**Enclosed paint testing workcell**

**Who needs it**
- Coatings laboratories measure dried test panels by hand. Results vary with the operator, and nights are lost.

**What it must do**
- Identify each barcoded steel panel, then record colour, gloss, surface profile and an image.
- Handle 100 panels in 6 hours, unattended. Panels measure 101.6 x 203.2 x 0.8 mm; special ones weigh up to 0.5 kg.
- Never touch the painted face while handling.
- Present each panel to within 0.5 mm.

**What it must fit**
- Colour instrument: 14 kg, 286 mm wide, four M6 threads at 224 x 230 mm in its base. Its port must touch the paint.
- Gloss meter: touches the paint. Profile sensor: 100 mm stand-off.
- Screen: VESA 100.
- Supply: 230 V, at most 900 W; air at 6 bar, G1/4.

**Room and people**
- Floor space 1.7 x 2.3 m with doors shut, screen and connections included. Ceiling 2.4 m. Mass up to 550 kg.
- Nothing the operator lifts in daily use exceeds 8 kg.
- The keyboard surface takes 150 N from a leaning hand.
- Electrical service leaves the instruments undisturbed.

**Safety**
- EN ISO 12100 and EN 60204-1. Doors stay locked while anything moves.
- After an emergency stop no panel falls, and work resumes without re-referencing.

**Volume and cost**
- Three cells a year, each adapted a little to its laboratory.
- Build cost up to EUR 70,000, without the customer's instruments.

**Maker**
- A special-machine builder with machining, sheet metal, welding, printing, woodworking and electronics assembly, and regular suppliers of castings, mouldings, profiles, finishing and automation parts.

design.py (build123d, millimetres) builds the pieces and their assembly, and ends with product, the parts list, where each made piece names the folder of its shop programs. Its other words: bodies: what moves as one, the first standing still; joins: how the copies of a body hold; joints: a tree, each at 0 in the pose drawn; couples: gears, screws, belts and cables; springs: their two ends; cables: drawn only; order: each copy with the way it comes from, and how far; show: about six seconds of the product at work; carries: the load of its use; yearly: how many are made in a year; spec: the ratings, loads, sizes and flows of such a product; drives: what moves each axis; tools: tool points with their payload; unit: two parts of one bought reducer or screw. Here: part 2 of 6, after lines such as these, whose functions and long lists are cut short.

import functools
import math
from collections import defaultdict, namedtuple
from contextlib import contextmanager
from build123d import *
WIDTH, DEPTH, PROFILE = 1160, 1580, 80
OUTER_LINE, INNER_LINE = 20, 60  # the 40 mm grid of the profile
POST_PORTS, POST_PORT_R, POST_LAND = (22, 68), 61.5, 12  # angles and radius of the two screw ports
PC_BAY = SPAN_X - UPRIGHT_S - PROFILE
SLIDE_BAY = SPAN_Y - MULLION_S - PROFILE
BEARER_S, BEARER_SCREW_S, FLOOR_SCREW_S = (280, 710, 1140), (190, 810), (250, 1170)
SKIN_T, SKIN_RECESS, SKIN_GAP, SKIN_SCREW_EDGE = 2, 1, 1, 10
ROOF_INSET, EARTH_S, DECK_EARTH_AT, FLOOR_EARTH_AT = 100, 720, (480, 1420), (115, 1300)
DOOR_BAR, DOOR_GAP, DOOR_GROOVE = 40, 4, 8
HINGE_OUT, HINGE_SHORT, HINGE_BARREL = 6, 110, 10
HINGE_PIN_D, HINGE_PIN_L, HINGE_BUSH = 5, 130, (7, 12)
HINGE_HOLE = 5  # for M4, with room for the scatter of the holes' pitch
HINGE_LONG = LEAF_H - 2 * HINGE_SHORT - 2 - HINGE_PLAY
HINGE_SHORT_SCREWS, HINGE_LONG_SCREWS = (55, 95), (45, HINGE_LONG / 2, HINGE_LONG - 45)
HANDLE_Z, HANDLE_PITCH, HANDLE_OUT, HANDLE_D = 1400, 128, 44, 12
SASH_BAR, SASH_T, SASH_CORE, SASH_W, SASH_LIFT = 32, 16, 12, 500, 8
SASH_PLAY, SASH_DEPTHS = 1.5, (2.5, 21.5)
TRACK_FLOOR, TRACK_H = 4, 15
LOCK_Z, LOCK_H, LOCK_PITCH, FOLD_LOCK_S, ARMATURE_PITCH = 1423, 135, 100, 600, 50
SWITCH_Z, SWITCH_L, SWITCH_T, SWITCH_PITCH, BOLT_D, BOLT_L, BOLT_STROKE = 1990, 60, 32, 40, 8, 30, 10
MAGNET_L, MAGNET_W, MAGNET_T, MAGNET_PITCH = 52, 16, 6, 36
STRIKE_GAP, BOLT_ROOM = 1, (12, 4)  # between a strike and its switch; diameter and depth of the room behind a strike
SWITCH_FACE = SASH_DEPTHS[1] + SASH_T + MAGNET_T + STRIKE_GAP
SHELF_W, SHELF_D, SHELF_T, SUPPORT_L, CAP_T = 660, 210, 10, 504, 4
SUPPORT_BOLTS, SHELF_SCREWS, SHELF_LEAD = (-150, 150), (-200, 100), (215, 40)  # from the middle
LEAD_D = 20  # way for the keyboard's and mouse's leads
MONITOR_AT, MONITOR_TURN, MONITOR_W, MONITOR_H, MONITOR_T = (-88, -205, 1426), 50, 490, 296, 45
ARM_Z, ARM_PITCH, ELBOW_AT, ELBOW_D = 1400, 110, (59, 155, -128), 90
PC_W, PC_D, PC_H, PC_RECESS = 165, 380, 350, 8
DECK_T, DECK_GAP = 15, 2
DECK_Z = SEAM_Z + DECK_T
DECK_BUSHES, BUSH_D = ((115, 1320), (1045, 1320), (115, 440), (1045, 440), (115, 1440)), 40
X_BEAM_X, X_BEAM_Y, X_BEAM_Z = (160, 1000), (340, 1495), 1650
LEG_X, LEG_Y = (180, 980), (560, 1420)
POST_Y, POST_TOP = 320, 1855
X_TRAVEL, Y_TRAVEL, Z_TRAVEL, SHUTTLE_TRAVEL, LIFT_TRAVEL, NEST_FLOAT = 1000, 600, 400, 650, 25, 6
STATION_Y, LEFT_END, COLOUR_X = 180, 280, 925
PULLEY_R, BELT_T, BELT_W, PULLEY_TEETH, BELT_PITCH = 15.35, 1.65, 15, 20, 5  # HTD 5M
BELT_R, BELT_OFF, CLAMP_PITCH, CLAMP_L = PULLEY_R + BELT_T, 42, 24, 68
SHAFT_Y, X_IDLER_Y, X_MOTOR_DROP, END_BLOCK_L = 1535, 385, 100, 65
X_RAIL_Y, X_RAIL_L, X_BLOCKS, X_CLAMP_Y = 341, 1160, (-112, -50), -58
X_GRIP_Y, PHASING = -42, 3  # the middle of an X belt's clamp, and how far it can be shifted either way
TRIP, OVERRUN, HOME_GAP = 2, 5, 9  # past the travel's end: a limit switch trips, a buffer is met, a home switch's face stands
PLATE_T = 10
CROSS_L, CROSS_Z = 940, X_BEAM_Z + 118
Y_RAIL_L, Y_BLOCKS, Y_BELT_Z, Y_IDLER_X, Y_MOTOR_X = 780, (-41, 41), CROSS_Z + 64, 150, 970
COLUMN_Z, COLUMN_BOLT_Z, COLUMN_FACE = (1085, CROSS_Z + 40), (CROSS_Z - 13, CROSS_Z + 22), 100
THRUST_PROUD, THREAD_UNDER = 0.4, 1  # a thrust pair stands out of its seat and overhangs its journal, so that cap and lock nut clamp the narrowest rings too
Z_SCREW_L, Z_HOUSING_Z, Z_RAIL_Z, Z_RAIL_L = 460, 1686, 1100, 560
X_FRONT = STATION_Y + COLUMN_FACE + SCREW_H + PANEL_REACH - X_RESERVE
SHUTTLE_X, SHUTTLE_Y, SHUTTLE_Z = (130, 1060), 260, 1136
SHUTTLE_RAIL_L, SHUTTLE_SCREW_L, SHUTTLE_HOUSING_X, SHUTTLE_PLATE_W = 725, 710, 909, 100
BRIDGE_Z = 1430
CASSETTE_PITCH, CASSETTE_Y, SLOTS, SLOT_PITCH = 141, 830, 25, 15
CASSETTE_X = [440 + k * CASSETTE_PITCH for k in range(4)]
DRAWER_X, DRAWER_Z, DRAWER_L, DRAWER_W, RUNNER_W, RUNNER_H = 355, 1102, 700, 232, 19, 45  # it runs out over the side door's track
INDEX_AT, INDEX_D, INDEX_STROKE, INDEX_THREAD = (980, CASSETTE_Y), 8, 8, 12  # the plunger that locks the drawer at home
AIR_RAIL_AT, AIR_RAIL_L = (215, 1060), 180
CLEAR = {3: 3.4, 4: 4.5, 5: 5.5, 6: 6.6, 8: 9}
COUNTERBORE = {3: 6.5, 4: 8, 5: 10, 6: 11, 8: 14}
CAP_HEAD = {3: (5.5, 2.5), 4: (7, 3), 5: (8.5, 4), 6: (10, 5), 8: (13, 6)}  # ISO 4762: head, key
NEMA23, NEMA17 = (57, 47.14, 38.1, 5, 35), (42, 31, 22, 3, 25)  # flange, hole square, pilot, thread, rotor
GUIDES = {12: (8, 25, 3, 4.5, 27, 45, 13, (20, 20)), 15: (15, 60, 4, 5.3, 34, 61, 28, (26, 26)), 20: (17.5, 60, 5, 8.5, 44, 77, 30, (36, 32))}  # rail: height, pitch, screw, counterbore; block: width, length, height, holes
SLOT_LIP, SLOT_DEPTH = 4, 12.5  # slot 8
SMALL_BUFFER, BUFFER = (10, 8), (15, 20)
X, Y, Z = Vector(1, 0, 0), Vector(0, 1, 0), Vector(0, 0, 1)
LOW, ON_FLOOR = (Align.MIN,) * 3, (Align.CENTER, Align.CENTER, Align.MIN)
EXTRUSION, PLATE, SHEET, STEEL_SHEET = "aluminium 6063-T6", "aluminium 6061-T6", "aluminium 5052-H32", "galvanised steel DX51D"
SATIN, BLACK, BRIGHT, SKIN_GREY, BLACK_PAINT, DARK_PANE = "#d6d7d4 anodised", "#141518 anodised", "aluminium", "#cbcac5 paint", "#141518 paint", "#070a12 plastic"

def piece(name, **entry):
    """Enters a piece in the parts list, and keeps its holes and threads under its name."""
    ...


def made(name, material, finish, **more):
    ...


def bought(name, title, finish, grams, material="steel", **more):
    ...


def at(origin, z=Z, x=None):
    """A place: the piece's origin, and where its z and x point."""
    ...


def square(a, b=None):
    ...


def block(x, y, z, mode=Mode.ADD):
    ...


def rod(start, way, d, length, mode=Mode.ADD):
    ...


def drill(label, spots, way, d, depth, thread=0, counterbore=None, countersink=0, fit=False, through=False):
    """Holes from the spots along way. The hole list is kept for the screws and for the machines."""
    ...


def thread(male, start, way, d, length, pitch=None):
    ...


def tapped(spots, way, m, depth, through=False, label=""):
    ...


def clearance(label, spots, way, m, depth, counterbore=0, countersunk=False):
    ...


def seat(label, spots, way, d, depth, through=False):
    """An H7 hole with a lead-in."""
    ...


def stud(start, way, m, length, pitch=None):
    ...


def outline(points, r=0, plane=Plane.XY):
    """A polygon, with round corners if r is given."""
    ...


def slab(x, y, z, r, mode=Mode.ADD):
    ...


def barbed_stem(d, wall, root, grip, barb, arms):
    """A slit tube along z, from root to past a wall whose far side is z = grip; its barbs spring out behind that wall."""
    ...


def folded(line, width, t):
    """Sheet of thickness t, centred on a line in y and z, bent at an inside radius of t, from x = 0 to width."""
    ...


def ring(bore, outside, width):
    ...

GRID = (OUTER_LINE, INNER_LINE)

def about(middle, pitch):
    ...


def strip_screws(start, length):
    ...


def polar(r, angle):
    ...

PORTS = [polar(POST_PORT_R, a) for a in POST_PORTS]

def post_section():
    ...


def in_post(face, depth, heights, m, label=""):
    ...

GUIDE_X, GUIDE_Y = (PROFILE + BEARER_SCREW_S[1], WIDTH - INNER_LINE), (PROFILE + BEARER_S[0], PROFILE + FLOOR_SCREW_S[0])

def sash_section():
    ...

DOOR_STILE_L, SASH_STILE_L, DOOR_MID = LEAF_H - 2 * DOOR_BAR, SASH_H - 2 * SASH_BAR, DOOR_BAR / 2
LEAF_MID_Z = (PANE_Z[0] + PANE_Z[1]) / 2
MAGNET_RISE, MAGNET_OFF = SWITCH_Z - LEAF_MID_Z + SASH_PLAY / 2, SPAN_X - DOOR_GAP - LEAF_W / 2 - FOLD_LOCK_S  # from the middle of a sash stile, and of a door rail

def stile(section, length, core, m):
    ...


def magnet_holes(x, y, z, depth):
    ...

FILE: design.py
@made("Handle stile", EXTRUSION, SATIN)
def make_handle_stile():
    with BuildPart() as bar:
        stile(sash_section(), SASH_STILE_L, (SASH_T / 2, SASH_CORE), 5)
        clearance("handle", [(x, SASH_T, SASH_CORE) for x in about(LEAF_MID_Z - HANDLE_Z, HANDLE_PITCH)], -Y, 5, SASH_T, countersunk=True)
        magnet_holes(-MAGNET_RISE, SASH_T, SASH_CORE, 7.5)
    return bar.part


@made("Magnet stile", EXTRUSION, SATIN)
def make_magnet_stile():
    with BuildPart() as bar:
        stile(sash_section(), SASH_STILE_L, (SASH_T / 2, SASH_CORE), 5)
        magnet_holes(MAGNET_RISE, SASH_T, SASH_CORE, 7.5)
        drill("", [(MAGNET_RISE, SASH_T, SASH_CORE)], -Y, *BOLT_ROOM)
    return bar.part


TRACK_W, TRACK_L, TRACK_WAYS, TRACK_FLANGE = 70, SLIDE_BAY - 1, ((2, 19), (21, 38)), 40


@made("Track", PLATE, SATIN)
def make_track():
    """Two ways for the sashes and a fixing flange, in a length of flat bar."""
    with BuildPart() as track:
        block(about(0, TRACK_L), (0, TRACK_W), (0, TRACK_H))
        for across in (*TRACK_WAYS, (TRACK_FLANGE, TRACK_W)):
            block(about(0, TRACK_L), across, (TRACK_FLOOR, TRACK_H), Mode.SUBTRACT)
        clearance("frame", [(s, INNER_LINE, TRACK_FLOOR) for s in strip_screws(-SLIDE_BAY / 2, SLIDE_BAY)], -Z, 5, TRACK_FLOOR)
    return track.part


@bought("Glide", "snap-in glide 16.7 x 4 for a 10 mm hole in a 2 mm wall", "white plastic", 1, "acetal (POM)")
def make_glide():
    with BuildPart() as glide:
        rod((0, 0, 0), -Z, 16.7, SASH_LIFT - TRACK_FLOOR)
        rod((0, 0, 0), -Z, 11.5, 3, Mode.SUBTRACT)
        add(barbed_stem(COUNTERBORE[5], 0.8, -3, 2, 0.3, 6))
    return glide.part


@functools.cache
def hinge_section():
    """The barrel about the origin; the leaf runs along +y and bears with its face x = half the gap."""
    with BuildSketch() as section:
        Circle(HINGE_BARREL / 2)
        with Locations((DOOR_GAP / 2, 0)):
            Rectangle(DOOR_GAP - 0.5, HINGE_OUT + DOOR_MID + 9, align=(Align.MAX, Align.MIN))
        Circle(HINGE_PIN_D / 2 + 0.1, mode=Mode.SUBTRACT)
    return section.sketch


def hinge_leaf(length, screws):
    extrude(hinge_section(), amount=length)
    drill("leaf", [(0.5 - DOOR_GAP / 2, HINGE_OUT + DOOR_MID, z) for z in screws], X, HINGE_HOLE, DOOR_GAP - 0.5, countersink=2.24 * 4, through=True)


HINGE_UNIT = "full-height loose-pin door hinge for 40 mm profile, anodised aluminium, with nylon bushes and two stainless pins, supplied to length"


@bought("Long hinge leaf", HINGE_UNIT, SATIN, 345, "aluminium")
def make_long_hinge_leaf():
    with BuildPart() as leaf:
        hinge_leaf(HINGE_LONG, HINGE_LONG_SCREWS)
        for z, way in ((0, Z), (HINGE_LONG, -Z)):
            drill("", [(0, 0, z)], way, *HINGE_BUSH)
    return leaf.part


@bought("First hinge leaf", HINGE_UNIT, SATIN, 48, "aluminium")
def make_first_hinge_leaf():
    with BuildPart() as leaf:
        hinge_leaf(HINGE_SHORT, HINGE_SHORT_SCREWS)
        tapped([(0, 0, 0)], Z, 6, 10)  # for the pin's head
    return leaf.part


@bought("Last hinge leaf", HINGE_UNIT, SATIN, 48, "aluminium")
def make_last_hinge_leaf():
    with BuildPart() as leaf:
        hinge_leaf(HINGE_SHORT, [HINGE_SHORT - z for z in HINGE_SHORT_SCREWS])
        tapped([(0, 0, HINGE_SHORT)], -Z, 6, 10)
    return leaf.part


@bought("Hinge bush", HINGE_UNIT, "black plastic", 0.3, "PA6")
def make_hinge_bush():
    """It comes fitted in the long leaf's end, z = 0; its flange carries the door."""
    with BuildPart() as bush:
        rod((0, 0, 0), -Z, HINGE_BARREL, 1)
        rod((0, 0, 0), Z, *HINGE_BUSH)
        rod((0, 0, -1), Z, HINGE_PIN_D + 0.1, HINGE_BUSH[1] + 1, Mode.SUBTRACT)
    return bush.part


@bought("Hinge pin", HINGE_UNIT, "stainless steel", 20, "stainless steel 304")
def make_hinge_pin():
    """Its head screws flush into a short leaf, on a locking patch, and its point finds the bush."""
    with BuildPart() as pin:
        rod((0, 0, 0), Z, HINGE_PIN_D, HINGE_PIN_L)
        chamfer(pin.edges().sort_by(Axis.Z)[-1], 1.5)
        stud((0, 0, 0), Z, 6, 8)
        with BuildSketch():
            RegularPolygon(1.5, 6, major_radius=False)
        extrude(amount=3, mode=Mode.SUBTRACT)
    return pin.part


@bought("Handle", "bow handle 12 mm, 128 mm centres, M5", "#e4e5e3 paint", 62, "aluminium")
def make_handle():
    with BuildPart() as handle:
        half = HANDLE_PITCH / 2
        with BuildLine(Plane.XZ):
            FilletPolyline((-half, 0), (-half, HANDLE_OUT), (half, HANDLE_OUT), (half, 0), radius=20)
        with BuildSketch():
            with Locations((-half, 0)):
                Circle(HANDLE_D / 2)
        sweep()
        tapped([(x, 0, 0) for x in (-half, half)], Z, 5, 13)
    return handle.part


@bought("Guard lock", "magnetic guard lock and safety switch, 24 V 6 W, 500 N, latching with 30 N without power", "#9a9c9e paint", 420, "aluminium")
def make_guard_lock():
    with BuildPart() as lock:
        slab(about(0, LOCK_H), (DOOR_BAR + MAGNET_T, PROFILE - 2), (0, 45), 3)
        clearance("frame", [(x, INNER_LINE, 45) for x in about(0, LOCK_PITCH)], -Z, 5, 45, counterbore=14)
    return lock.part


@bought("Lock armature", "coded armature plate for the guard lock", "zinc steel", 85)
def make_lock_armature():
    with BuildPart() as plate:
        slab((-36, 36), (-14, 14), (0, MAGNET_T), 3)
        clearance("door", [(x, 0, MAGNET_T) for x in about(0, ARMATURE_PITCH)], -Z, 4, MAGNET_T, countersunk=True)
    return plate.part


SWITCH_UNIT, BOLT_AT = "safety door switch with solenoid guard locking bolt of 10 mm stroke, 1000 N, and 30 N magnetic catch, 24 V 6 W", (0, SWITCH_FACE, SASH_CORE)


@bought("Door switch", SWITCH_UNIT, "#30333a plastic", 130, "PBT-GF30")
def make_door_switch():
    with BuildPart() as switch:
        slab(about(0, SWITCH_L), (SWITCH_FACE, PROFILE - 2), (0, SWITCH_T), 3)
        drill("", [BOLT_AT], Y, BOLT_D + 0.04, BOLT_L + 0.5)
        clearance("frame", [(x, INNER_LINE, SWITCH_T) for x in about(0, SWITCH_PITCH)], -Z, 5, SWITCH_T, counterbore=10)
    return switch.part


@bought("Door bolt", SWITCH_UNIT, "stainless steel", 9)
def make_door_bolt():
    """Drawn back; it shoots across the sash's way, right through the magnet's strike."""
    with BuildPart() as bolt:
        rod(Vector(BOLT_AT) + Y * 0.5, Y, BOLT_D, BOLT_L)
        chamfer(bolt.edges().sort_by(Axis.Y)[0], 0.8)
    return bolt.part


@bought("Door magnet", "coded magnet actuator in a steel strike, for the door switch", "stainless steel", 32)
def make_door_magnet():
    with BuildPart() as magnet:
        slab(about(0, MAGNET_L), about(0, MAGNET_W), (0, MAGNET_T), 3)
        drill("", [(0, 0, MAGNET_T)], -Z, BOLT_D + 2, MAGNET_T, through=True)
        clearance("door", [(x, 0, MAGNET_T) for x in about(0, MAGNET_PITCH)], -Z, 4, MAGNET_T, countersunk=True)
    return magnet.part


MAGNET_SPACER_H = SASH_DEPTHS[1] - SASH_DEPTHS[0]


@made("Magnet spacer", PLATE, BLACK)
def make_magnet_spacer():
    """It takes the outer sash's magnet across the inner track, and carries the buffer that the two sashes meet at."""
    with BuildPart() as spacer:
        slab(about(0, MAGNET_L), about(0, MAGNET_W), (0, MAGNET_SPACER_H), 3)
        clearance("", [(x, 0, MAGNET_SPACER_H) for x in about(0, MAGNET_PITCH)], -Z, 4, MAGNET_SPACER_H)
        drill("", [(0, 0, MAGNET_SPACER_H)], -Z, *BOLT_ROOM)
        tapped([(0, -MAGNET_W / 2, MAGNET_SPACER_H - SASH_T / 2)], Y, 4, MAGNET_W, through=True, label="buffer")
    return spacer.part


# ======== Operator's station ========

@made("Shelf", "phenolic laminate", "#eef0f0 plastic")
def make_shelf():
    with BuildPart() as shelf:
        with BuildSketch() as top:
            Rectangle(SHELF_W, SHELF_D, align=(Align.CENTER, Align.MAX))
            fillet(top.vertices().group_by(Axis.Y)[0], 20)
        extrude(amount=SHELF_T)
        clearance("support", [(x, -y, SHELF_T) for x in SHELF_SCREWS for y in GRID], -Z, 5, SHELF_T, countersunk=True)
        drill("lead", [(SHELF_LEAD[0], -SHELF_LEAD[1], SHELF_T)], -Z, LEAD_D, SHELF_T, through=True)
    return shelf.part


@made("Shelf support", EXTRUSION, SATIN)
def make_shelf_support():
    """The post profile lying down: its face x = 0 carries the shelf, its face y = 0 bears on the waist rail."""
    with BuildPart() as support:
        extrude(post_section(), amount=SUPPORT_L / 2, both=True)
        for way in (-1, 1):
            tapped([(*p, way * SUPPORT_L / 2) for p in PORTS], -Z * way, 8, 18)
        in_post("end", INNER_LINE, [-s for s in SUPPORT_BOLTS], 6)
        for depth in GRID:
            in_post("start", depth, [-s for s in SHELF_SCREWS], 5)
        drill("", [(0, SHELF_LEAD[1], -SHELF_LEAD[0])], X, LEAD_D + 4, 4, through=True)  # room for the bush's barbs
        drill("", [(PROFILE / 2, 0, -SHELF_LEAD[0])], Y, LEAD_D, 4, through=True)
    return support.part


@made("Support cap", SHEET, BLACK_PAINT)
def make_support_cap():
    with BuildPart() as plate:
        with BuildSketch() as quarter:
            Circle(PROFILE)
            Rectangle(PROFILE, PROFILE, align=Align.MIN, mode=Mode.INTERSECT)
            fillet(quarter.vertices(), 2)
        extrude(amount=CAP_T)
        clearance("support", [(*p, CAP_T) for p in PORTS], -Z, 8, CAP_T)
    return plate.part


def snap_bush(d, wall, grip):
    """Its collar bears at z = 0, and its stem points up."""
    with BuildPart() as bush:
        rod((0, 0, 0), -Z, d + 7, 2)
        rod((0, 0, 0), -Z, d - 2 * wall - 0.1, 2, Mode.SUBTRACT)
        add(barbed_stem(d, wall, 0, grip, 0.5, 8))
    return bush.part


@bought("Shelf bush", "snap-in cable bush for a 20 mm hole", "white plastic", 1.5, "PA6")
def make_shelf_bush():
    return snap_bush(LEAD_D, 1.2, SHELF_T)


@bought("Lead sleeve", "cable conduit 20 mm, 88 long", "black plastic", 7, "PVC")
def make_lead_sleeve():
    return ring(17.5, LEAD_D - 0.1, PROFILE + 8)


@bought("Keyboard", "USB keyboard 5 V", "#3c3d3f plastic", 520, "ABS")
def make_keyboard():
    with BuildPart() as board:
        slope, key = 5, 19
        extrude(outline([(0, 0), (135, 0), (135, 9 + 135 * math.tan(math.radians(slope))), (0, 9)], 2, Plane.YZ), amount=450, dir=X)
        rows = [[(0, 1.5), (1.5, 1.25), (2.75, 1.25), (4, 6), (10, 1.25), (11.25, 1.25), (12.5, 1.25), (13.75, 1.25)], *[[(k, 1) for k in range(15)]] * 4, [(k + k // 4 * 0.5 + 0.5 * (k > 0), 1) for k in range(13)]]
        with BuildSketch(Plane.XY.offset(9).rotated((slope, 0, 0))) as keys:
            for row, main in enumerate(rows):
                side = [(15.4 + k, 1) for k in range(3) if row in (0, 3, 4, 5) or (row, k) == (1, 1)] + [(18.8 + k, 1) for k in range(4) if row < 5]
                for start, units in main + side:
                    with Locations((9 + start * key, 14 + row * key)):
                        Rectangle(units * key - 4, key - 4, align=Align.MIN)
        extrude(keys.sketch, amount=6)
    return board.part


@bought("Mouse", "USB mouse 5 V", "#22262e plastic", 85, "ABS")
def make_mouse():
    with BuildPart() as mouse:
        for z, w, l in ((0, 58, 106), (10, 62, 112), (22, 56, 98), (31, 38, 64), (35, 12, 22)):
            with BuildSketch(Plane.XY.offset(z)):
                Ellipse(w / 2, l / 2)
        loft()
        rod((-3, 30, 24), X, 20, 6)
    return mouse.part


@bought("Mouse mat", "mouse mat 135 x 130", "#8fd0f2 plastic", 25, "PVC")
def make_mouse_mat():
    with BuildPart() as mat:
        slab((0, 135), (0, 130), (0, 1), 10)
    return mat.part


MONITOR_UNIT = "21.5 inch monitor 230 V 20 W, VESA 100"
SCREEN = (about(0, MONITOR_W - 19), (17 - MONITOR_H / 2, MONITOR_H / 2 - 10))


@bought("Monitor", MONITOR_UNIT, "#12161f plastic", 2300, "ABS")
def make_monitor():
    """The screen faces -y."""
    with BuildPart() as case:
        for y, w, h in ((0, MONITOR_W, MONITOR_H), (14, MONITOR_W, MONITOR_H), (MONITOR_T, 340, 200)):
            with BuildSketch(Plane.XZ.offset(-y)):
                RectangleRounded(w, h, 4)
        loft(ruled=True)
        block(SCREEN[0], (0, 5), SCREEN[1], Mode.SUBTRACT)
        tapped([(x, MONITOR_T, z) for x, z in square(100)], -Y, 4, 10)  # VESA 100
    return case.part


@bought("Monitor screen", MONITOR_UNIT, "#f4fbff plastic", 400, "PC")
def make_monitor_screen():
    with BuildPart() as screen:
        block((SCREEN[0][0] + 1.5, SCREEN[0][1] - 1.5), (2, 5), (SCREEN[1][0] + 1.5, SCREEN[1][1] - 1.5))
    return screen.part


MONITOR = Pos(MONITOR_AT) * Rot(0, 0, MONITOR_TURN)


@bought("Monitor arm", "monitor arm for a round post, VESA 100, 8 kg", "#2a1a1c paint", 1900, "aluminium")
def make_monitor_arm():
    """In the monitor's coordinates."""
    corner = (MONITOR.inverse() * Pos(PROFILE, PROFILE, ARM_Z)).position
    out, elbow = Vector(polar(1, 180 + POST_PORTS[0] - MONITOR_TURN)), Vector(ELBOW_AT)
    pivot, head = corner + out * (PROFILE + 36), Vector(0, MONITOR_T + 40, 0)
    with BuildPart() as arm:
        with Locations(at(corner + out * (PROFILE - 4), out, Z)):
            Box(ARM_PITCH + 30, 36, 18, align=ON_FLOOR)
            Box(50, 24, 30, align=ON_FLOOR)
        rod(corner - Z * 100, Z, 2 * PROFILE, 200, Mode.SUBTRACT)
        rod(pivot - Z * 35, Z, 40, 70)
        rod(elbow - Y * 25, Y, ELBOW_D, 50)
        for end in (pivot, head):
            rod(elbow, (end - elbow).normalized(), 30, (end - elbow).length)
        rod(head - Y * 38, Y, 50, 62)
        block((-58, 58), (MONITOR_T, MONITOR_T + 4), (-58, 58))
        clearance("monitor", [(x, MONITOR_T + 4, z) for x, z in square(100)], -Y, 4, 4)
        clearance("post", [corner + out * (PROFILE + 14) + Z * z for z in about(0, ARM_PITCH)], -out, 6, 15)
    return arm.part


@bought("PC", "tower PC 230 V 180 W", "#0b0b0c plastic", 6500)
def make_pc():
    with BuildPart() as case:
        block(about(0, PC_W), (0, PC_D), (0, PC_H))
        block(about(0, PC_W - 20), (0, 1.5), (PC_H - 46, PC_H - 44), Mode.SUBTRACT)
        with BuildSketch(Plane.XZ) as front:
            with Locations((0, 115)):
                with GridLocations(0, 10, 1, 15):
                    Rectangle(PC_W - 30, 3)
            with Locations((-35, PC_H - 28)):
                with GridLocations(18, 0, 3, 1):
                    Rectangle(13, 6)
            with Locations((10, PC_H - 105), (0, PC_H - 145)):
                Circle(6)
        extrude(front.sketch, amount=-2, mode=Mode.SUBTRACT)
    return case.part


PC_X = WIDTH - PROFILE - PC_BAY / 2


@made("PC guide", STEEL_SHEET, "zinc steel")
def make_pc_guide():
    """Its y runs from its screw toward the PC."""
    with BuildPart() as bracket:
        side = PC_X - PC_W / 2 - GUIDE_X[0] - 1.5
        folded([(-12, 1), (side, 1), (side, 120)], 30, 2)
        clearance("floor", [(15, 0, 2)], -Z, 8, 2)
    return bracket.part

# ======== Slotted profiles and guides ========
# A profile lies along x from 0, centred in y and z.

def cores(w, h):
    return [(y, z) for y in ((0,) if w == 40 else (-20, 20)) for z in ((0,) if h == 40 else (-20, 20))]


@functools.cache
def slotted_section(w, h):
    """Slot 8 on a 40 grid, with a core bore for M8 in each cell."""
    half = [(4, 1), (4, -SLOT_LIP), (10, -SLOT_LIP), (10, -7), (4.5, -SLOT_DEPTH)]
    slot = outline(half + [(-u, v) for u, v in half[::-1]])
    mouths = [Pos(y, side * h / 2) * Rot(0, 0, 90 - 90 * side) for y in {c[0] for c in cores(w, h)} for side in (-1, 1)]
    mouths += [Pos(side * w / 2, z) * Rot(0, 0, -90 * side) for z in {c[1] for c in cores(w, h)} for side in (-1, 1)]
    with BuildSketch(Plane.YZ) as section:
        RectangleRounded(w, h, 3)
        with Locations(*mouths):
            add(slot, mode=Mode.SUBTRACT)
        with Locations(*cores(w, h)):
            Circle(3.4, mode=Mode.SUBTRACT)
        with Locations(*square(w - 10, h - 10)):
            RectangleRounded(5.5, 5.5, 1, mode=Mode.SUBTRACT)
        if max(w, h) > 40:  # the chamber between the cores
            with Locations(*[Rot(0, 0, 90 * (w > h) + turn) for turn in (0, 180)[:1 + (w != h)]]):
                add(outline(chamber(min(w, h)), 0.8), mode=Mode.SUBTRACT)
    return section.sketch


def chamber(width):
    """It follows the slots at a wall's distance. The 40 wide profile has one on each side of a web that bolts pass through."""
    side = width / 2 - 2.5
    quarter = [(side, 7.5), (side - 7.5, 7.5), (side - 12.5, 12.5)]
    if width == 40:
        return [(side, 7.5), (7, 7.5), (7, -7.5), (side, -7.5)]
    quarter += [(12.5, 12.5)] + [(y, x) for x, y in quarter[::-1]]
    half = quarter + [(-x, y) for x, y in quarter[::-1]]
    return half + [(-x, -y) for x, y in half]


def profile(w, h, length, tapped_ends=()):
    extrude(slotted_section(w, h), amount=length, dir=X)
    for end in tapped_ends:
        tapped([(end * length, *c) for c in cores(w, h)], X * (1 - 2 * end), 8, 22)


def rail_holes(size, length):
    pitch = GUIDES[size][1]
    count = int((length - 20) // pitch) + 1
    return [(length - (count - 1) * pitch) / 2 + k * pitch for k in range(count)]


HOLES_PER_SCREW = {12: 4, 15: 2, 20: 1}  # the Y rail takes the gripper's whole moment about its own length


def rail_screws(size, length):
    return rail_holes(size, length)[::HOLES_PER_SCREW[size]]


def rail_section(size, play=0):
    w, h, notch = size / 2 + play, GUIDES[size][0] + play, size / 10
    half = [(w, 0), (w, 0.55 * h), (w - notch, 0.55 * h + notch), (w, 0.55 * h + 2 * notch), (w, h)]
    return outline(half + [(-y, z) for y, z in half[::-1]], plane=Plane.YZ)


def guide_rail(size, length):
    height, _, m, sunk_by = GUIDES[size][:4]
    with BuildPart() as rail:
        extrude(rail_section(size), amount=length, dir=X)
        used = rail_screws(size, length)
        for label, spots in (("bar", used), ("", [x for x in rail_holes(size, length) if x not in used])):
            if spots:
                drill(label, [(x, 0, height) for x in spots], -Z, m + 0.5, height, counterbore=(CAP_HEAD[m][0] + 0.6, sunk_by), through=True)
    return rail.part


def guide_block(size):
    _, _, m, _, width, length, height, holes = GUIDES[size]
    with BuildPart() as carriage:
        under = 3 if size == 12 else 4.5
        block(about(0, length - size), about(0, width), (under, height))
        block(about(0, length), about(0, width - 1), (under, height - 1))  # end caps with wipers
        extrude(rail_section(size, 0.02), amount=length, both=True, mode=Mode.SUBTRACT)
        tapped([(*p, height) for p in square(*holes)], -Z, m, m + 1 + (m > 3))
    return carriage.part


def block_holes(size):
    return square(*GUIDES[size][7])


BAR_SECTION, BAR_SHORT = (15, 5), 10


def nut_bar(size, length):
    """It lies under its rail, with the same origin."""
    with BuildPart() as bar:
        spots = rail_screws(size, length)
        block((spots[0] - BAR_SHORT, spots[-1] + BAR_SHORT), about(0, BAR_SECTION[0]), (-SLOT_LIP - BAR_SECTION[1], -SLOT_LIP))
        tapped([(x, 0, -SLOT_LIP) for x in spots], -Z, GUIDES[size][2], BAR_SECTION[1], through=True)
    return bar.part


GUIDE_15, GUIDE_20, GUIDE_12 = "profile rail guide size 15 (HGR15 rail, HGH15CA block)", "profile rail guide size 20 (HGR20 rail, HGH20CA block)", "profile rail guide size 12 (MGN12 rail, MGN12H block)"


@bought("X rail", GUIDE_15, "blackened steel", 1650)
def make_x_rail():
    return guide_rail(15, X_RAIL_L)


@bought("Y rail", GUIDE_20, "steel", 1720)
def make_y_rail():
    return guide_rail(20, Y_RAIL_L)


@bought("Z rail", GUIDE_15, "steel", 810)
def make_z_rail():
    return guide_rail(15, Z_RAIL_L)


@bought("Shuttle rail", GUIDE_12, "steel", 470)
def make_shuttle_rail():
    return guide_rail(12, SHUTTLE_RAIL_L)


@bought("Guide block 15", GUIDE_15, "steel", 180)
def make_guide_block_15():
    return guide_block(15)


@bought("Guide block 20", GUIDE_20, "steel", 300)
def make_guide_block_20():
    return guide_block(20)


@bought("Guide block 12", GUIDE_12, "steel", 54)
def make_guide_block_12():
    return guide_block(12)


@made("X nut bar", "mild steel S235", "zinc steel")
def make_x_nut_bar():
    return nut_bar(15, X_RAIL_L)


@made("Y nut bar", "mild steel S235", "zinc steel")
def make_y_nut_bar():
    return nut_bar(20, Y_RAIL_L)


@made("Z nut bar", "mild steel S235", "zinc steel")
def make_z_nut_bar():
    return nut_bar(15, Z_RAIL_L)


@made("Shuttle nut bar", "mild steel S235", "zinc steel")
def make_shuttle_nut_bar():
    return nut_bar(12, SHUTTLE_RAIL_L)


# ======== Bought drive parts ========

def inner_ring(bore, outside, width):
    return ring(bore, round(bore + 0.32 * (outside - bore), 1), width)


def outer_ring(bore, outside, width):
    with BuildPart() as part:
        add(ring(round(bore + 0.32 * (outside - bore), 1) + 0.6, outside, width))
        chamfer(part.edges().filter_by(GeomType.CIRCLE).group_by(SortBy.RADIUS)[-1], 0.3)
    return part.part


SHAFT_BEARING, THRUST_BEARING, TAIL_BEARING = (12, 32, 14), (8, 22, 7), (6, 19, 6)
SELF_ALIGNING = "sealed self-aligning ball bearing 2201-2RS C3, 12 x 32 x 14"


@bought("Shaft bearing inner ring", SELF_ALIGNING, "steel", 17)
def make_shaft_bearing_inner_ring():
    return inner_ring(*SHAFT_BEARING)


@bought("Shaft bearing outer ring", SELF_ALIGNING, "steel", 36)
def make_shaft_bearing_outer_ring():
    return outer_ring(*SHAFT_BEARING)


@bought("Thrust bearing inner ring", "angular contact ball bearing 708, 8 x 22 x 7", "steel", 4)
def make_thrust_bearing_inner_ring():
    return inner_ring(*THRUST_BEARING)


@bought("Thrust bearing outer ring", "angular contact ball bearing 708, 8 x 22 x 7", "steel", 8)
def make_thrust_bearing_outer_ring():
    return outer_ring(*THRUST_BEARING)


@piece("Tail bearing inner ring", bought="BEARING 626", finish="steel")
def make_tail_bearing_inner_ring():
    return inner_ring(*TAIL_BEARING)


@piece("Tail bearing outer ring", bought="BEARING 626", finish="steel")
def make_tail_bearing_outer_ring():
    return outer_ring(*TAIL_BEARING)


ROTOR_INSET = 12


def stator(frame, length, shaft, core):
    """The flange's face is z = 0, the shaft points up, and the plug stands out toward +y."""
    flange, holes, pilot, m, _ = frame
    with BuildPart() as case:
        with BuildSketch() as section:
            Rectangle(flange, flange)
            chamfer(section.vertices(), flange / 14)
        extrude(amount=-length)
        rod((0, 0, 0), Z, pilot - 0.04, 1.6)
        block((-10, 10), (flange / 2, flange / 2 + 8), (3 - length, 17 - length))
        drill("", [(0, 0, 1.6)], -Z, shaft + 0.04, length - 12)
        rod((0, 0, -ROTOR_INSET), -Z, frame[4] + 0.2, core + 1, Mode.SUBTRACT)
        tapped([(*p, 0) for p in square(holes)], -Z, m, 2 * m + 1)
    return case.part


def rotor(frame, length, shaft, core, out):
    """The shaft's flat faces +x."""
    with BuildPart() as part:
        rod((0, 0, 13.7 - length), Z, shaft, out + length - 13.7)
        rod((0, 0, -ROTOR_INSET - 0.5), -Z, frame[4], core)
        block((shaft / 2 - 0.5, shaft), about(0, shaft), (6, out), Mode.SUBTRACT)
    return part.part


# The gearboxes bring the gantry's inertia down to 6 times the X motor's and 4 times the Y motor's; their rotor pieces are the output shafts
X_MOTOR, Y_MOTOR = [f"NEMA 23 closed-loop stepper motor {rating}, with 4:1 planetary gearbox and multi-turn absolute encoder" for rating in ("2 N m, 48 V 4 A", "1.2 N m, 48 V 3 A")]

Z_MOTOR, SHUTTLE_MOTOR = "NEMA 17 closed-loop stepper motor 0.6 N m, 48 V 2 A, with multi-turn absolute encoder and power-off brake 0.4 N m", "NEMA 17 closed-loop stepper motor 0.4 N m, 48 V 1.7 A, with multi-turn absolute encoder"
X_MOTOR_SIZE, Y_MOTOR_SIZE = (NEMA23, 140, 10, 50), (NEMA23, 120, 10, 30)  # frame, length, shaft, length of the rotor's core
Z_MOTOR_SIZE, SHUTTLE_MOTOR_SIZE = (NEMA17, 112, 5, 36), (NEMA17, 68, 5, 24)


@bought("X motor", X_MOTOR, BLACK_PAINT, 1450)
def make_x_motor():
    return stator(*X_MOTOR_SIZE)


@bought("X rotor", X_MOTOR, "steel", 350)
def make_x_rotor():
    return rotor(*X_MOTOR_SIZE, 32)


@bought("Y motor", Y_MOTOR, BLACK_PAINT, 1170)
def make_y_motor():
    return stator(*Y_MOTOR_SIZE)


@bought("Y rotor", Y_MOTOR, "steel", 220)
def make_y_rotor():
    return rotor(*Y_MOTOR_SIZE, 32)


@bought("Z motor", Z_MOTOR, BLACK_PAINT, 600)
def make_z_motor():
    return stator(*Z_MOTOR_SIZE)


@bought("Z rotor", Z_MOTOR, "steel", 140)
def make_z_rotor():
    return rotor(*Z_MOTOR_SIZE, 24)


@bought("Shuttle motor", SHUTTLE_MOTOR, BLACK_PAINT, 350)
def make_shuttle_motor():
    return stator(*SHUTTLE_MOTOR_SIZE)


@bought("Shuttle rotor", SHUTTLE_MOTOR, "steel", 90)
def make_shuttle_rotor():
    return rotor(*SHUTTLE_MOTOR_SIZE, 24)


def toothed_wheel():
    """20 teeth HTD 5M between flanges; the belt's middle is z = 0."""
    with BuildSketch() as teeth:
        Circle(PULLEY_R)
        with PolarLocations(PULLEY_R - 0.6, PULLEY_TEETH):
            Circle(1.6, mode=Mode.SUBTRACT)
    extrude(teeth.sketch, amount=8.5, both=True)
    for way in (-1, 1):
        rod((0, 0, 8.5 * way), Z * way, 36, 1.5)


HUB_TOP, HUB_SCREW = 18, 14


def pulley(bore):
    with BuildPart() as wheel:
        toothed_wheel()
        rod((0, 0, 10), Z, 25, HUB_TOP - 10)
        drill("", [(0, 0, HUB_TOP)], -Z, bore + 0.02, HUB_TOP + 10)
        tapped([(12.5, 0, HUB_SCREW)], -X, 4, 12.5 - bore / 2 + 1, label="shaft")
    return wheel.part


SHAFT_D, SEAT_D = 20, 15  # the cross shaft, and its seats for the belts' pulleys


@bought("Shaft pulley", "timing pulley HTD 5M, 20 teeth, 15 wide, bore 15", BRIGHT, 35, "aluminium")
def make_shaft_pulley():
    return pulley(SEAT_D)


@bought("Drive pulley", "timing pulley HTD 5M, 20 teeth, 15 wide, bore 12", BRIGHT, 38, "aluminium")
def make_drive_pulley():
    return pulley(SHAFT_BEARING[0])


@bought("Motor pulley", "timing pulley HTD 5M, 20 teeth, 15 wide, bore 10", BRIGHT, 41, "aluminium")
def make_motor_pulley():
    return pulley(X_MOTOR_SIZE[2])


IDLER_UNIT, SLEEVE = "toothed idler HTD 5M, 20 teeth, on two ball bearings with a sleeve for M6", (-12, 14)


@bought("Idler", IDLER_UNIT, BRIGHT, 45, "aluminium")
def make_idler():
    with BuildPart() as wheel:
        toothed_wheel()
        drill("", [(0, 0, 10)], -Z, 10.04, 20)
    return wheel.part


@bought("Idler sleeve", IDLER_UNIT, "steel", 15)
def make_idler_sleeve():
    with BuildPart() as sleeve:
        revolve(outline([(0, SLEEVE[0]), (7, SLEEVE[0]), (7, -10.4), (5, -10.4), (5, 10.4), (7, 10.4), (7, SLEEVE[1]), (0, SLEEVE[1])], plane=Plane.XZ), Axis.Z)
        drill("axle", [(0, 0, SLEEVE[1])], -Z, 6.1, SLEEVE[1] - SLEEVE[0])
    return sleeve.part


def belt(centres):
    with BuildPart() as band:
        with BuildSketch():
            with Locations((centres / 2, 0)):
                SlotCenterToCenter(centres, 2 * BELT_R)
                SlotCenterToCenter(centres, 2 * PULLEY_R, mode=Mode.SUBTRACT)
        extrude(amount=BELT_W / 2, both=True)
    return band.part


def belt_title(centres, kind="open"):
    return f"{kind} toothed belt HTD 5M, 15 wide, {2 * centres + PULLEY_TEETH * BELT_PITCH} long, polyurethane with steel cords"


@bought("X belt", belt_title(SHAFT_Y - X_IDLER_Y), "black rubber", 150, "TPU")
def make_x_belt():
    return belt(SHAFT_Y - X_IDLER_Y)


@bought("Y belt", belt_title(Y_MOTOR_X - Y_IDLER_X), "black rubber", 110, "TPU")
def make_y_belt():
    return belt(Y_MOTOR_X - Y_IDLER_X)


@bought("Motor belt", belt_title(X_MOTOR_DROP, "endless"), "black rubber", 19, "TPU")
def make_motor_belt():
    return belt(X_MOTOR_DROP)


def ball_screw(length):
    """Along x; its shoulder for the thrust bearings is x = 0, and the flat for the coupling faces +z."""
    with BuildPart() as screw:
        journal = 2 * THRUST_BEARING[2] - THREAD_UNDER
        rod((-length - 8.5, 0, 0), X, 6, 8.5)
        rod((-length, 0, 0), X, 12, length)
        rod((0, 0, 0), X, 8, journal)
        stud((journal, 0, 0), X, 8, 26 - journal, 1)
        rod((26, 0, 0), X, 6, 13)
        block((29, 39), (-3, 3), (2.5, 3), Mode.SUBTRACT)
    return screw.part


NUT_HOLES = square(27.7, 16)


def ball_nut():
    """Along x; the flange's seat is x = 0, with the body behind it."""
    with BuildPart() as nut:
        rod((0, 0, 0), X, 40, 10)
        block((0, 10), (-20, 20), (-15, 15), Mode.INTERSECT)
        rod((0, 0, 0), -X, 23.97, 25)
        drill("", [(10, 0, 0)], -X, 12.04, 35)
        clearance("bracket", [(10, *p) for p in NUT_HOLES], -X, 4, 10)
    return nut.part


Z_SCREW, SHUTTLE_SCREW = "ball screw 12 x 5 lead with flanged nut and wipers, machined ends", "ball screw 12 x 10 lead with flanged nut and wipers, machined ends"


@bought("Z screw", Z_SCREW, "steel", 390)
def make_z_screw():
    return ball_screw(Z_SCREW_L)


@bought("Z nut", Z_SCREW, "steel", 120)
def make_z_nut():
    return ball_nut()


@bought("Shuttle screw", SHUTTLE_SCREW, "steel", 590)
def make_shuttle_screw():
    return ball_screw(SHUTTLE_SCREW_L)


@bought("Shuttle nut", SHUTTLE_SCREW, "steel", 120)
def make_shuttle_nut():
    return ball_nut()


@bought("Bearing lock nut", "self-locking bearing nut M8 x 1 with collar", "blackened steel", 7)
def make_bearing_lock_nut():
    with BuildPart() as nut:
        rod((0, 0, 0), Z, 11.5, 5)
        with BuildSketch(Plane.XY.offset(5)):
            RegularPolygon(6.5, 6, major_radius=False)
        extrude(amount=5)
        drill("", [(0, 0, 0)], Z, 8, 10)
        thread(False, (0, 0, 0), Z, 8, 10, 1)
    return nut.part


@bought("Coupling", "bellows coupling 19 x 30, bores 6 and 5, 1.5 N m", BRIGHT, 16, "aluminium")
def make_coupling():
    with BuildPart() as coupling:
        rod((0, 0, 0), X, 15, 30)
        for x, length in ((0, 10), (11.5, 1.5), (14.25, 1.5), (17, 1.5), (20, 10)):
            rod((x, 0, 0), X, 19, length)
        drill("", [(0, 0, 0)], X, 6.02, 13)
        drill("", [(30, 0, 0)], -X, 5.02, 17)
        tapped([(5, 0, 9.5)], -Z, 4, 8, label="screw")
        tapped([(25, 0, 9.5)], -Z, 4, 8, label="motor")
    return coupling.part


@bought("Buffer ring", "self-adhesive buffer ring 24 x 15 x 6", "black rubber", 2, "rubber NBR")
def make_buffer_ring():
    return ring(15, 24, 6)


def rubber_buffer(d, height, m, length):
    with BuildPart() as part:
        rod((0, 0, 0), Z, d, height)
        fillet(part.edges().sort_by(Axis.Z)[-1], 2)
        stud((0, 0, 0), -Z, m, length)
    return part.part


@bought("Buffer", "rubber buffer 15 x 20 with stud M6", "black rubber", 7, "rubber NR")
def make_buffer():
    return rubber_buffer(*BUFFER, 6, 10)


@bought("Small buffer", "rubber buffer 10 x 8 with stud M4", "black rubber", 2, "rubber NR")
def make_small_buffer():
    return rubber_buffer(*SMALL_BUFFER, 4, 8)


SENSOR_REACH, SENSOR_SPOT = 46, 34


def proximity_switch():
    with BuildPart() as switch:
        slab((-12, SENSOR_REACH), (-12, 12), (0, 28), 2)
        clearance("slot", [(0, 0, 28)], -Z, 6, 28, counterbore=12)
    return switch.part


@bought("Limit switch", "inductive home and limit switch for all metals, end face, 24 V, 8 mm range", "#b9bcbd plastic", 45, "PBT-GF30")
def make_limit_switch():
    """It senses at its end +x, 21 above its base."""
    return proximity_switch()


@bought("Y limit switch", "inductive home and limit switch for all metals, top face, 24 V, 8 mm range", "#b9bcbd plastic", 45, "PBT-GF30")
def make_y_limit_switch():
    """It senses on its top, at x = SENSOR_SPOT."""
    return proximity_switch()


# ======== Deck and gantry ========

DECK_SCREWS = [(PROFILE + s, PROFILE + row) for s in BEARER_SCREW_S for row in BEARER_S]
LEGS, POSTS = [(x, y) for x in LEG_X for y in LEG_Y], [(x, POST_Y) for x in X_BEAM_X]
CHEEK_OFF, CHEEK_FOOT, CHEEK_SCREWS = DRAWER_W / 2 + RUNNER_W, 16, (50, DRAWER_L / 2, DRAWER_L - 50)
SIGHTS, SIGHT_PITCH = [(x + 35, CASSETTE_Y) for x in CASSETTE_X], 26
SHUTTLE_CHAIN_OFF, SHUTTLE_CHAIN_Y, SHUTTLE_CHAIN_Z = 50, 160, 1146
SHUTTLE_CHAIN_END = LEFT_END + SHUTTLE_TRAVEL / 2 + SHUTTLE_CHAIN_OFF


@made("Deck", PLATE, "#34363a anodised")
def make_deck():
    with BuildPart() as deck:
        edge = PROFILE + DECK_GAP
        slab((edge, WIDTH - edge), (edge, DEPTH - edge), (0, DECK_T), 6)
        for spot in DECK_BUSHES:
            rod((*spot, 0), Z, BUSH_D, DECK_T, Mode.SUBTRACT)
        clearance("bearers", [(*p, DECK_T) for p in DECK_SCREWS], -Z, 8, DECK_T, countersunk=True)
        clearance("legs", [(x + u, y + v, 0) for x, y in LEGS for u, v in cores(80, 80)] + [(*p, 0) for p in POSTS], Z, 8, DECK_T, countersunk=True)
        tapped([(DRAWER_X + x, y, DECK_T) for x in CHEEK_SCREWS for y in about(CASSETTE_Y, 2 * (CHEEK_OFF + CHEEK_FOOT))], -Z, 6, DECK_T, through=True)
        small = [(u, y) for x, y in SIGHTS for u in about(x, SIGHT_PITCH)] + [(AIR_RAIL_AT[0], AIR_RAIL_AT[1] + s) for s in din_screws(AIR_RAIL_L)]
        tapped([(*p, DECK_T) for p in small], -Z, 4, 9)
        clearance("chain", [(SHUTTLE_CHAIN_END, y, 0) for y in about(SHUTTLE_CHAIN_Y, CHAIN_HOLES)], Z, 4, DECK_T)
        clearance("index", [(*INDEX_AT, 0)], Z, 8, DECK_T)
        tapped([(*DECK_EARTH_AT, 0)], Z, 6, DECK_T, through=True, label="earth")
    return deck.part


def dowel(d, length):
    with BuildPart() as pin:
        Cylinder(d / 2, length, align=ON_FLOOR)
        chamfer(pin.edges().filter_by(GeomType.CIRCLE), d / 10)
    return pin.part


@piece("Blade dowel", bought="ISO2338 4x16", finish="steel")
def make_blade_dowel():
    return dowel(4, 16)


def taper_pin(d, land, height, tip, stem, stem_l):
    """Its shoulder stands on z = 0, and its stem is pressed in below."""
    with BuildPart() as pin:
        foot = [(0, -stem_l), (stem / 2 - 0.4, -stem_l), (stem / 2, 0.4 - stem_l), (stem / 2, 0)]
        revolve(outline(foot + [(d / 2, 0), (d / 2, land), (tip / 2, height), (0, height)], plane=Plane.XZ), Axis.Z)
    return pin.part


@bought("Cable bush", "snap-in cable bush for a 40 mm hole", "black plastic", 6, "PA6")
def make_cable_bush():
    return snap_bush(BUSH_D, 1.8, DECK_T)


@bought("Grommet", "split grommet for a 40 mm hole in 2 mm sheet", "black rubber", 6, "rubber EPDM")
def make_grommet():
    with BuildPart() as grommet:
        r, lip = BUSH_D / 2, 2.5
        half = [(r - 5, SKIN_T / 2 + lip), (r + 1.5, SKIN_T / 2 + lip), (r + 1.5, SKIN_T / 2), (r, SKIN_T / 2)]
        revolve(outline(half + [(x, -z) for x, z in half[::-1]], plane=Plane.XZ), Axis.Z)
    return grommet.part


X_BEAM_L, X_BEAM_TOP = X_BEAM_Y[1] - X_BEAM_Y[0], X_BEAM_Z + 40
X_PLATE_Z = X_BEAM_TOP + GUIDES[15][6]
END_BLOCK_TOP, X_STOP_L, X_STOP_H, X_STOP_PITCH = 39, 30, 24, 22
X_STOP_Y = X_FRONT + X_TRAVEL + X_GRIP_Y + CLAMP_L / 2 + OVERRUN + BUFFER[1] + X_STOP_L / 2


@made("Gantry leg", EXTRUSION, BLACK)
def make_gantry_leg():
    with BuildPart() as leg:
        profile(80, 80, X_BEAM_Z - 40 - DECK_Z, (0, 1))
    return leg.part


@made("Bridge post", EXTRUSION, "#a9adab anodised")
def make_bridge_post():
    """Its y points to the rear."""
    with BuildPart() as part:
        profile(40, 40, POST_TOP - DECK_Z, (0,))
        clearance("beam", [(z - DECK_Z, -20, 0) for z in about(X_BEAM_Z, 40)], Y, 8, 40, counterbore=13)
        clearance("shuttle", [(z - DECK_Z, 20, 0) for z in about(SHUTTLE_Z, 40)], -Y, 6, 40, counterbore=13)
        clearance("bridge", [(z - DECK_Z, 0, 20) for z in about(BRIDGE_Z, 40)], -Z, 8, 40)
    return part.part


@made("Bridge washer plate", "stainless steel 304", "stainless steel")
def make_bridge_washer_plate():
    """It leads the force of the bridge's screws past the slot's lips into the post's corners."""
    with BuildPart() as plate:
        slab((-38, 38), (-18, 18), (0, CAP_T), 3)
        clearance("bridge", [(x, 0, CAP_T) for x in about(0, 40)], -Z, 8, CAP_T)
    return plate.part


@made("X beam", EXTRUSION, BLACK)
def make_x_beam():
    with BuildPart() as beam:
        profile(40, 80, X_BEAM_L, (0, 1))
        clearance("legs", [(y - X_BEAM_Y[0], 0, 40) for leg in LEG_Y for y in about(leg, 40)], -Z, 8, 80, counterbore=18)
    return beam.part


BEARING_FLOAT, BEARING_SHOULDER, SHAFT_CAP_T, SHAFT_CAP_SCREWS = 2, 27, 3, square(31)
BEARING_FACES = [x + 20 for x in X_BEAM_X]


def end_block(room):
    """The cross shaft's bearing lies in an H7 seat in its right face, with this much room behind it; y = 0 bears on the X beam."""
    block((-20, 20), (0, END_BLOCK_L), (-40, END_BLOCK_TOP))
    shaft = (20, SHAFT_Y - X_BEAM_Y[1], 0)
    seat("bearing", [shaft], -X, SHAFT_BEARING[1], SHAFT_BEARING[2] + room)
    drill("", [shaft], -X, BEARING_SHOULDER, 40, through=True)
    clearance("beam", [(0, END_BLOCK_L, z) for z in (-20, 20)], -Y, 8, END_BLOCK_L, counterbore=9)
    tapped([(x, X_STOP_Y - X_BEAM_Y[1], END_BLOCK_TOP) for x in about(0, X_STOP_PITCH)], -Z, 6, 15)


@made("Left end block", PLATE, BLACK)
def make_left_end_block():
    """Its bearing floats along the shaft."""
    with BuildPart() as part:
        end_block(BEARING_FLOAT)
    return part.part


@made("Right end block", PLATE, BLACK)
def make_right_end_block():
    """Its bearing stands next to the drive pulley, and locates the shaft between the seat's floor and a cap."""
    with BuildPart() as part:
        end_block(0)
        tapped([(20, SHAFT_Y - X_BEAM_Y[1] + y, z) for y, z in SHAFT_CAP_SCREWS], -X, 4, 9)
    return part.part


@made("Shaft bearing cap", "stainless steel 304", "stainless steel")
def make_shaft_bearing_cap():
    with BuildPart() as plate:
        slab((-22, 22), (-22, 22), (0, SHAFT_CAP_T), 5)
        drill("", [(0, 0, SHAFT_CAP_T)], -Z, BEARING_SHOULDER, SHAFT_CAP_T, through=True)
        clearance("block", [(*p, SHAFT_CAP_T) for p in SHAFT_CAP_SCREWS], -Z, 4, SHAFT_CAP_T)
    return plate.part


@made("X stop", PLATE, BLACK)
def make_x_stop():
    """It lies on an end block, and holds its buffer in the way of the belt's clamp block. When they meet, the gantry is still 10 from the rear pane."""
    with BuildPart() as stop:
        block((-20, BELT_OFF + 12), about(0, X_STOP_L), (0, X_STOP_H))
        clearance("block", [(x, 0, X_STOP_H) for x in about(0, X_STOP_PITCH)], -Z, 6, X_STOP_H, counterbore=7)
        tapped([(BELT_OFF, -X_STOP_L / 2, X_STOP_H / 2)], Y, 6, X_STOP_L, through=True)
    return stop.part


FLAT_W, MOTOR_PLATE_T = 10, 8
SHOULDERS = (BEARING_FACES[0] - WIDTH / 2, BEARING_FACES[1] - SHAFT_BEARING[2] - WIDTH / 2)  # for the inner rings, from the shaft's middle
JOURNAL_ENDS = (SHOULDERS[0] - SHAFT_BEARING[2], SHOULDERS[1] + SHAFT_BEARING[2])
X_BELT_X, X_MOTOR_X = (X_BEAM_X[0] + BELT_OFF, X_BEAM_X[1] - BELT_OFF), LEG_X[1] + 40
MOTOR_BELT_X = X_MOTOR_X + MOTOR_PLATE_T + HUB_TOP + 1  # outside the bearing, so that the belt slips off
JOURNAL_D, STUB_D = SHAFT_BEARING[0] + 0.005, SHAFT_BEARING[0] - 0.02  # the journals are k5
SHAFT_BODY, STUB_END = X_BELT_X[1] - HUB_TOP - WIDTH / 2, MOTOR_BELT_X + 10 - WIDTH / 2
SHAFT_FLATS = [(x - WIDTH / 2, d / 2 - 0.5) for x, d in ((X_BELT_X[0] + HUB_SCREW - 2, SEAT_D), (X_BELT_X[1] - HUB_SCREW + 2, SEAT_D), (MOTOR_BELT_X - HUB_SCREW, SHAFT_BEARING[0]))]


@made("Cross shaft", "stainless steel 303", "stainless steel")
def make_cross_shaft():
    with BuildPart() as shaft:
        for d, start, end in ((SHAFT_D, -SHAFT_BODY, SHAFT_BODY), (SEAT_D, *SHOULDERS), (JOURNAL_D, *JOURNAL_ENDS), (STUB_D, JOURNAL_ENDS[1], STUB_END)):
            rod((start, 0, 0), X, d, end - start)
        ends = ((SHAFT_D, -SHAFT_BODY), (SHAFT_D, SHAFT_BODY), *[(SEAT_D, x) for x in SHOULDERS], (JOURNAL_D, JOURNAL_ENDS[0]), (STUB_D, STUB_END))
        chamfer([e for e in shaft.edges().filter_by(GeomType.CIRCLE) if any(math.dist((2 * e.radius, e.arc_center.X), end) < 1e-3 for end in ends)], 0.3)
        for x, z in SHAFT_FLATS:
            block(about(x, FLAT_W), about(0, SEAT_D), (z, SEAT_D), Mode.SUBTRACT)
    return shaft.part


@made("Idler plate", PLATE, BRIGHT)
def make_idler_plate():
    """It slides along the beam's slots to tension the belt."""
    with BuildPart() as plate:
        slab((-40, 18), (-35, 35), (0, PLATE_T), 4)
        clearance("slots", [(-28, y, PLATE_T) for y in (-20, 20)], -Z, 6, PLATE_T, counterbore=6)
        tapped([(0, 0, PLATE_T)], -Z, 6, PLATE_T, through=True)
    return plate.part


def motor_seat(frame, z, t, way, label="motor", counterbore=0):
    """NEMA flange: pilot and four screws, which come from way."""
    seat("", [(0, 0, z - way * t)], Z * way, frame[2], t, through=True)
    clearance(label, [(*p, z) for p in square(frame[1])], -Z * way, frame[3], t, counterbore)


@made("X motor plate", PLATE, BLACK)
def make_x_motor_plate():
    """It slides in the leg's slots to tension the motor belt."""
    with BuildPart() as plate:
        leg = LEG_Y[1] - SHAFT_Y
        slab((leg - 34, 31), (-34, 34), (0, MOTOR_PLATE_T), 4)
        motor_seat(NEMA23, MOTOR_PLATE_T, MOTOR_PLATE_T, 1)
        clearance("slots", [(leg + u, v, MOTOR_PLATE_T) for u, v in square(40)], -Z, 6, MOTOR_PLATE_T)
    return plate.part


@made("X carriage", PLATE, BLACK)
def make_x_carriage():
    """y = 0 is the middle of the cross beam. The holes on its inner side take the belt's clamp block, those on its outer side the cable chain."""
    with BuildPart() as plate:
        slab((-60, 60), (X_BEAM_Y[0] + BUFFER[1] + OVERRUN - X_FRONT, 20), (0, PLATE_T), 5)
        clearance("blocks", [(v, y + u, PLATE_T) for y in X_BLOCKS for u, v in block_holes(15)], -Z, 4, PLATE_T, counterbore=4.5)
        clearance("beam", [(x, 0, 0) for x in (-38, 38)], Z, 6, PLATE_T, counterbore=6)
        for label, side in (("right", 1), ("left", -1)):
            clearance(label, [(x, X_CLAMP_Y, PLATE_T) for x in about(side * BELT_OFF, CLAMP_PITCH)], -Z, 4, PLATE_T, counterbore=4.5)
    return plate.part


X_CLAMP_H, Y_CLAMP_H = X_PLATE_Z - X_BEAM_Z - BELT_R, 20 + GUIDES[20][6] - BELT_R


FLAG_L, FLAG_H = 30, X_PLATE_Z - (X_BEAM_Z - 20 + SENSOR_REACH + 3)


def clamp_block(height, length=CLAMP_L):
    with BuildPart() as part:
        block((-17, 17), about(0, length), (0, height))
        clearance("", [(x, 0, height) for x in about(0, CLAMP_PITCH)], -Z, 4, height)
    return part.part


@made("X clamp block", PLATE, BLACK)
def make_x_clamp_block():
    """It is fixed under the carriage, so that both meet their buffers together wherever the belt clamps are set."""
    with BuildPart() as part:
        block((-17, 17), about(0, CLAMP_L), (0, X_CLAMP_H))
        tapped([(x, X_CLAMP_Y - X_GRIP_Y, X_CLAMP_H) for x in about(0, CLAMP_PITCH)], -Z, 4, 13)
        tapped([(x, 0, 0) for x in about(0, CLAMP_PITCH)], Z, 4, 12, label="clamp")
    return part.part


@made("Y clamp block", PLATE, BLACK)
def make_y_clamp_block():
    return clamp_block(Y_CLAMP_H)


@made("Chain hanger", PLATE, BLACK)
def make_chain_hanger():
    return clamp_block(X_CLAMP_H, 24)


@made("Switch flag", PLATE, BLACK)
def make_switch_flag():
    """It hangs under the right X carriage, and passes 3 over the limit switches."""
    with BuildPart() as flag:
        block((-17, 17), about(0, FLAG_L), (0, FLAG_H))
        tapped([(x, 0, FLAG_H) for x in about(0, CLAMP_PITCH)], -Z, 4, 9)
    return flag.part


BELT_SEAT, TOOTH_W, TOOTH_DEPTH, TEETH_HELD, CLAMP_T = BELT_W + 0.6, 3.2, BELT_T + 2.2, 6, 10


def belt_clamp():
    """Its grooves take six teeth of each of the belt's ends; z = 0 bears on the clamp block."""
    block((-17, 17), about(0, CLAMP_L), (-CLAMP_T, 0))
    block(about(0, BELT_SEAT), about(0, CLAMP_L), (-BELT_T, 0), Mode.SUBTRACT)
    with BuildSketch() as grooves:
        with Locations(*[(0, y) for y in about(0, (TEETH_HELD + 1) * BELT_PITCH)]):
            with GridLocations(0, BELT_PITCH, 1, TEETH_HELD):
                Rectangle(34, TOOTH_W)
    extrude(grooves.sketch, amount=-TOOTH_DEPTH, mode=Mode.SUBTRACT)


@made("Belt clamp", PLATE, BRIGHT)
def make_belt_clamp():
    with BuildPart() as part:
        belt_clamp()
        tapped([(x, 0, -CLAMP_T) for x in about(0, CLAMP_PITCH)], Z, 4, CLAMP_T, through=True)
    return part.part


@made("X belt clamp", PLATE, BRIGHT)
def make_x_belt_clamp():
    """Its slots span more than a tooth: the cross beam is set square, and each clamp is tightened where its belt's teeth fall."""
    with BuildPart() as part:
        belt_clamp()
        with BuildSketch():
            with GridLocations(CLAMP_PITCH, 0, 2, 1):
                SlotCenterToCenter(2 * PHASING, CLEAR[4], rotation=90)
        extrude(amount=-CLAMP_T, mode=Mode.SUBTRACT)
    return part.part


@made("Cross beam", EXTRUSION, SATIN)
def make_cross_beam():
    with BuildPart() as beam:
        profile(40, 80, CROSS_L)
    return beam.part


IDLER_SPACER_H, Y_MOUNT_H = Y_BELT_Z + SLEEVE[0] - CROSS_Z - 40, Y_BELT_Z + HUB_TOP + 1 + MOTOR_PLATE_T - CROSS_Z - 40
SPACER_D, MOUNT_X, MOUNT_WALL, MOUNT_FOOT = 22, (-30, 78), (33, 45), 14


@made("Idler spacer", "stainless steel 303", "stainless steel")
def make_idler_spacer():
    with BuildPart() as spacer:
        add(ring(CLEAR[6], SPACER_D, IDLER_SPACER_H))
        chamfer(spacer.edges().filter_by(GeomType.CIRCLE).group_by(SortBy.RADIUS)[-1], 0.5)
    return spacer.part


@made("Y motor mount", PLATE, BLACK)
def make_y_motor_mount():
    with BuildPart() as mount:
        block(MOUNT_X, (-30, 30), (0, Y_MOUNT_H))
        block((MOUNT_X[0], MOUNT_WALL[0]), (-30, 30), (0, Y_MOUNT_H - MOTOR_PLATE_T), Mode.SUBTRACT)
        block((MOUNT_WALL[1], MOUNT_X[1]), (-30, 30), (MOUNT_FOOT, Y_MOUNT_H), Mode.SUBTRACT)
        motor_seat(NEMA23, Y_MOUNT_H - MOTOR_PLATE_T, MOTOR_PLATE_T, -1)
        clearance("slot", [(x, 0, MOUNT_FOOT) for x in (52, 71)], -Z, 6, MOUNT_FOOT)
    return mount.part


Y_PLATE_Z, Y_PLATE_TOP, Y_RAIL_Z, Y_PLATE_HALF = CROSS_Z - 25, CROSS_Z + 110, CROSS_Z + 20, 70
Y_CLAMP_X = 10  # a driver passes the Z motor on its way to the belt clamp's screws
Y_STOP_OFF = Y_TRAVEL / 2 + Y_BLOCKS[1] + GUIDES[20][5] / 2 + OVERRUN + SMALL_BUFFER[1]


@made("Y stop", PLATE, BLACK)
def make_y_stop():
    """It stands past the rail's end, with its buffer pointing at the guide block."""
    with BuildPart() as stop:
        block((0, 30), (-10, 10), (0, 32))
        clearance("slot", [(20, 0, 32)], -Z, 6, 32, counterbore=8)
        tapped([(0, 0, 24)], X, 4, 10, label="buffer")
    return stop.part


@made("Y carriage", PLATE, BLACK)
def make_y_carriage():
    """It stands upright: y is the height above the rail, and z = 0 bears on the blocks."""
    with BuildPart() as plate:
        low, top = Y_PLATE_Z - Y_RAIL_Z, Y_PLATE_TOP - Y_RAIL_Z
        half = [(Y_PLATE_HALF, low), (Y_PLATE_HALF, 28), (18, 70), (18, top)]
        extrude(outline(half + [(-x, y) for x, y in half[::-1]], 6), amount=PLATE_T, dir=Z)
        clearance("blocks", [(x + u, v, PLATE_T) for x in Y_BLOCKS for u, v in block_holes(20)], -Z, 5, PLATE_T, counterbore=5.5)
        tapped([(x, z - Y_RAIL_Z, PLATE_T) for x in (-20, 20) for z in COLUMN_BOLT_Z], -Z, 6, PLATE_T, through=True)
        clearance("clamp", [(Y_CLAMP_X, y, PLATE_T) for y in about(Y_BELT_Z - Y_RAIL_Z, CLAMP_PITCH)], -Z, 4, PLATE_T, counterbore=4.5)
        tapped([(x, top, PLATE_T / 2) for x in (-8, 8)], -Y, 4, 10)
    return plate.part


@made("Z column", EXTRUSION, BLACK)
def make_z_column():
    """Its z points to the front."""
    with BuildPart() as column:
        profile(80, 40, COLUMN_Z[1] - COLUMN_Z[0])
        clearance("carriage", [(z - COLUMN_Z[0], y, 20) for y in (-20, 20) for z in COLUMN_BOLT_Z], -Z, 6, 40, counterbore=13)
    return column.part


# A ball screw drive lies along x on a profile's slot at z = 0, with the motor toward +x.
CAP_SCREWS, BEARING_WALL, MOTOR_WALL, HOUSING_BASE, TAIL_FOOT = (-16, 16), 18, 8, 7, 42
TONGUE_W, TONGUE_H = 7.9, 3  # for slot 8
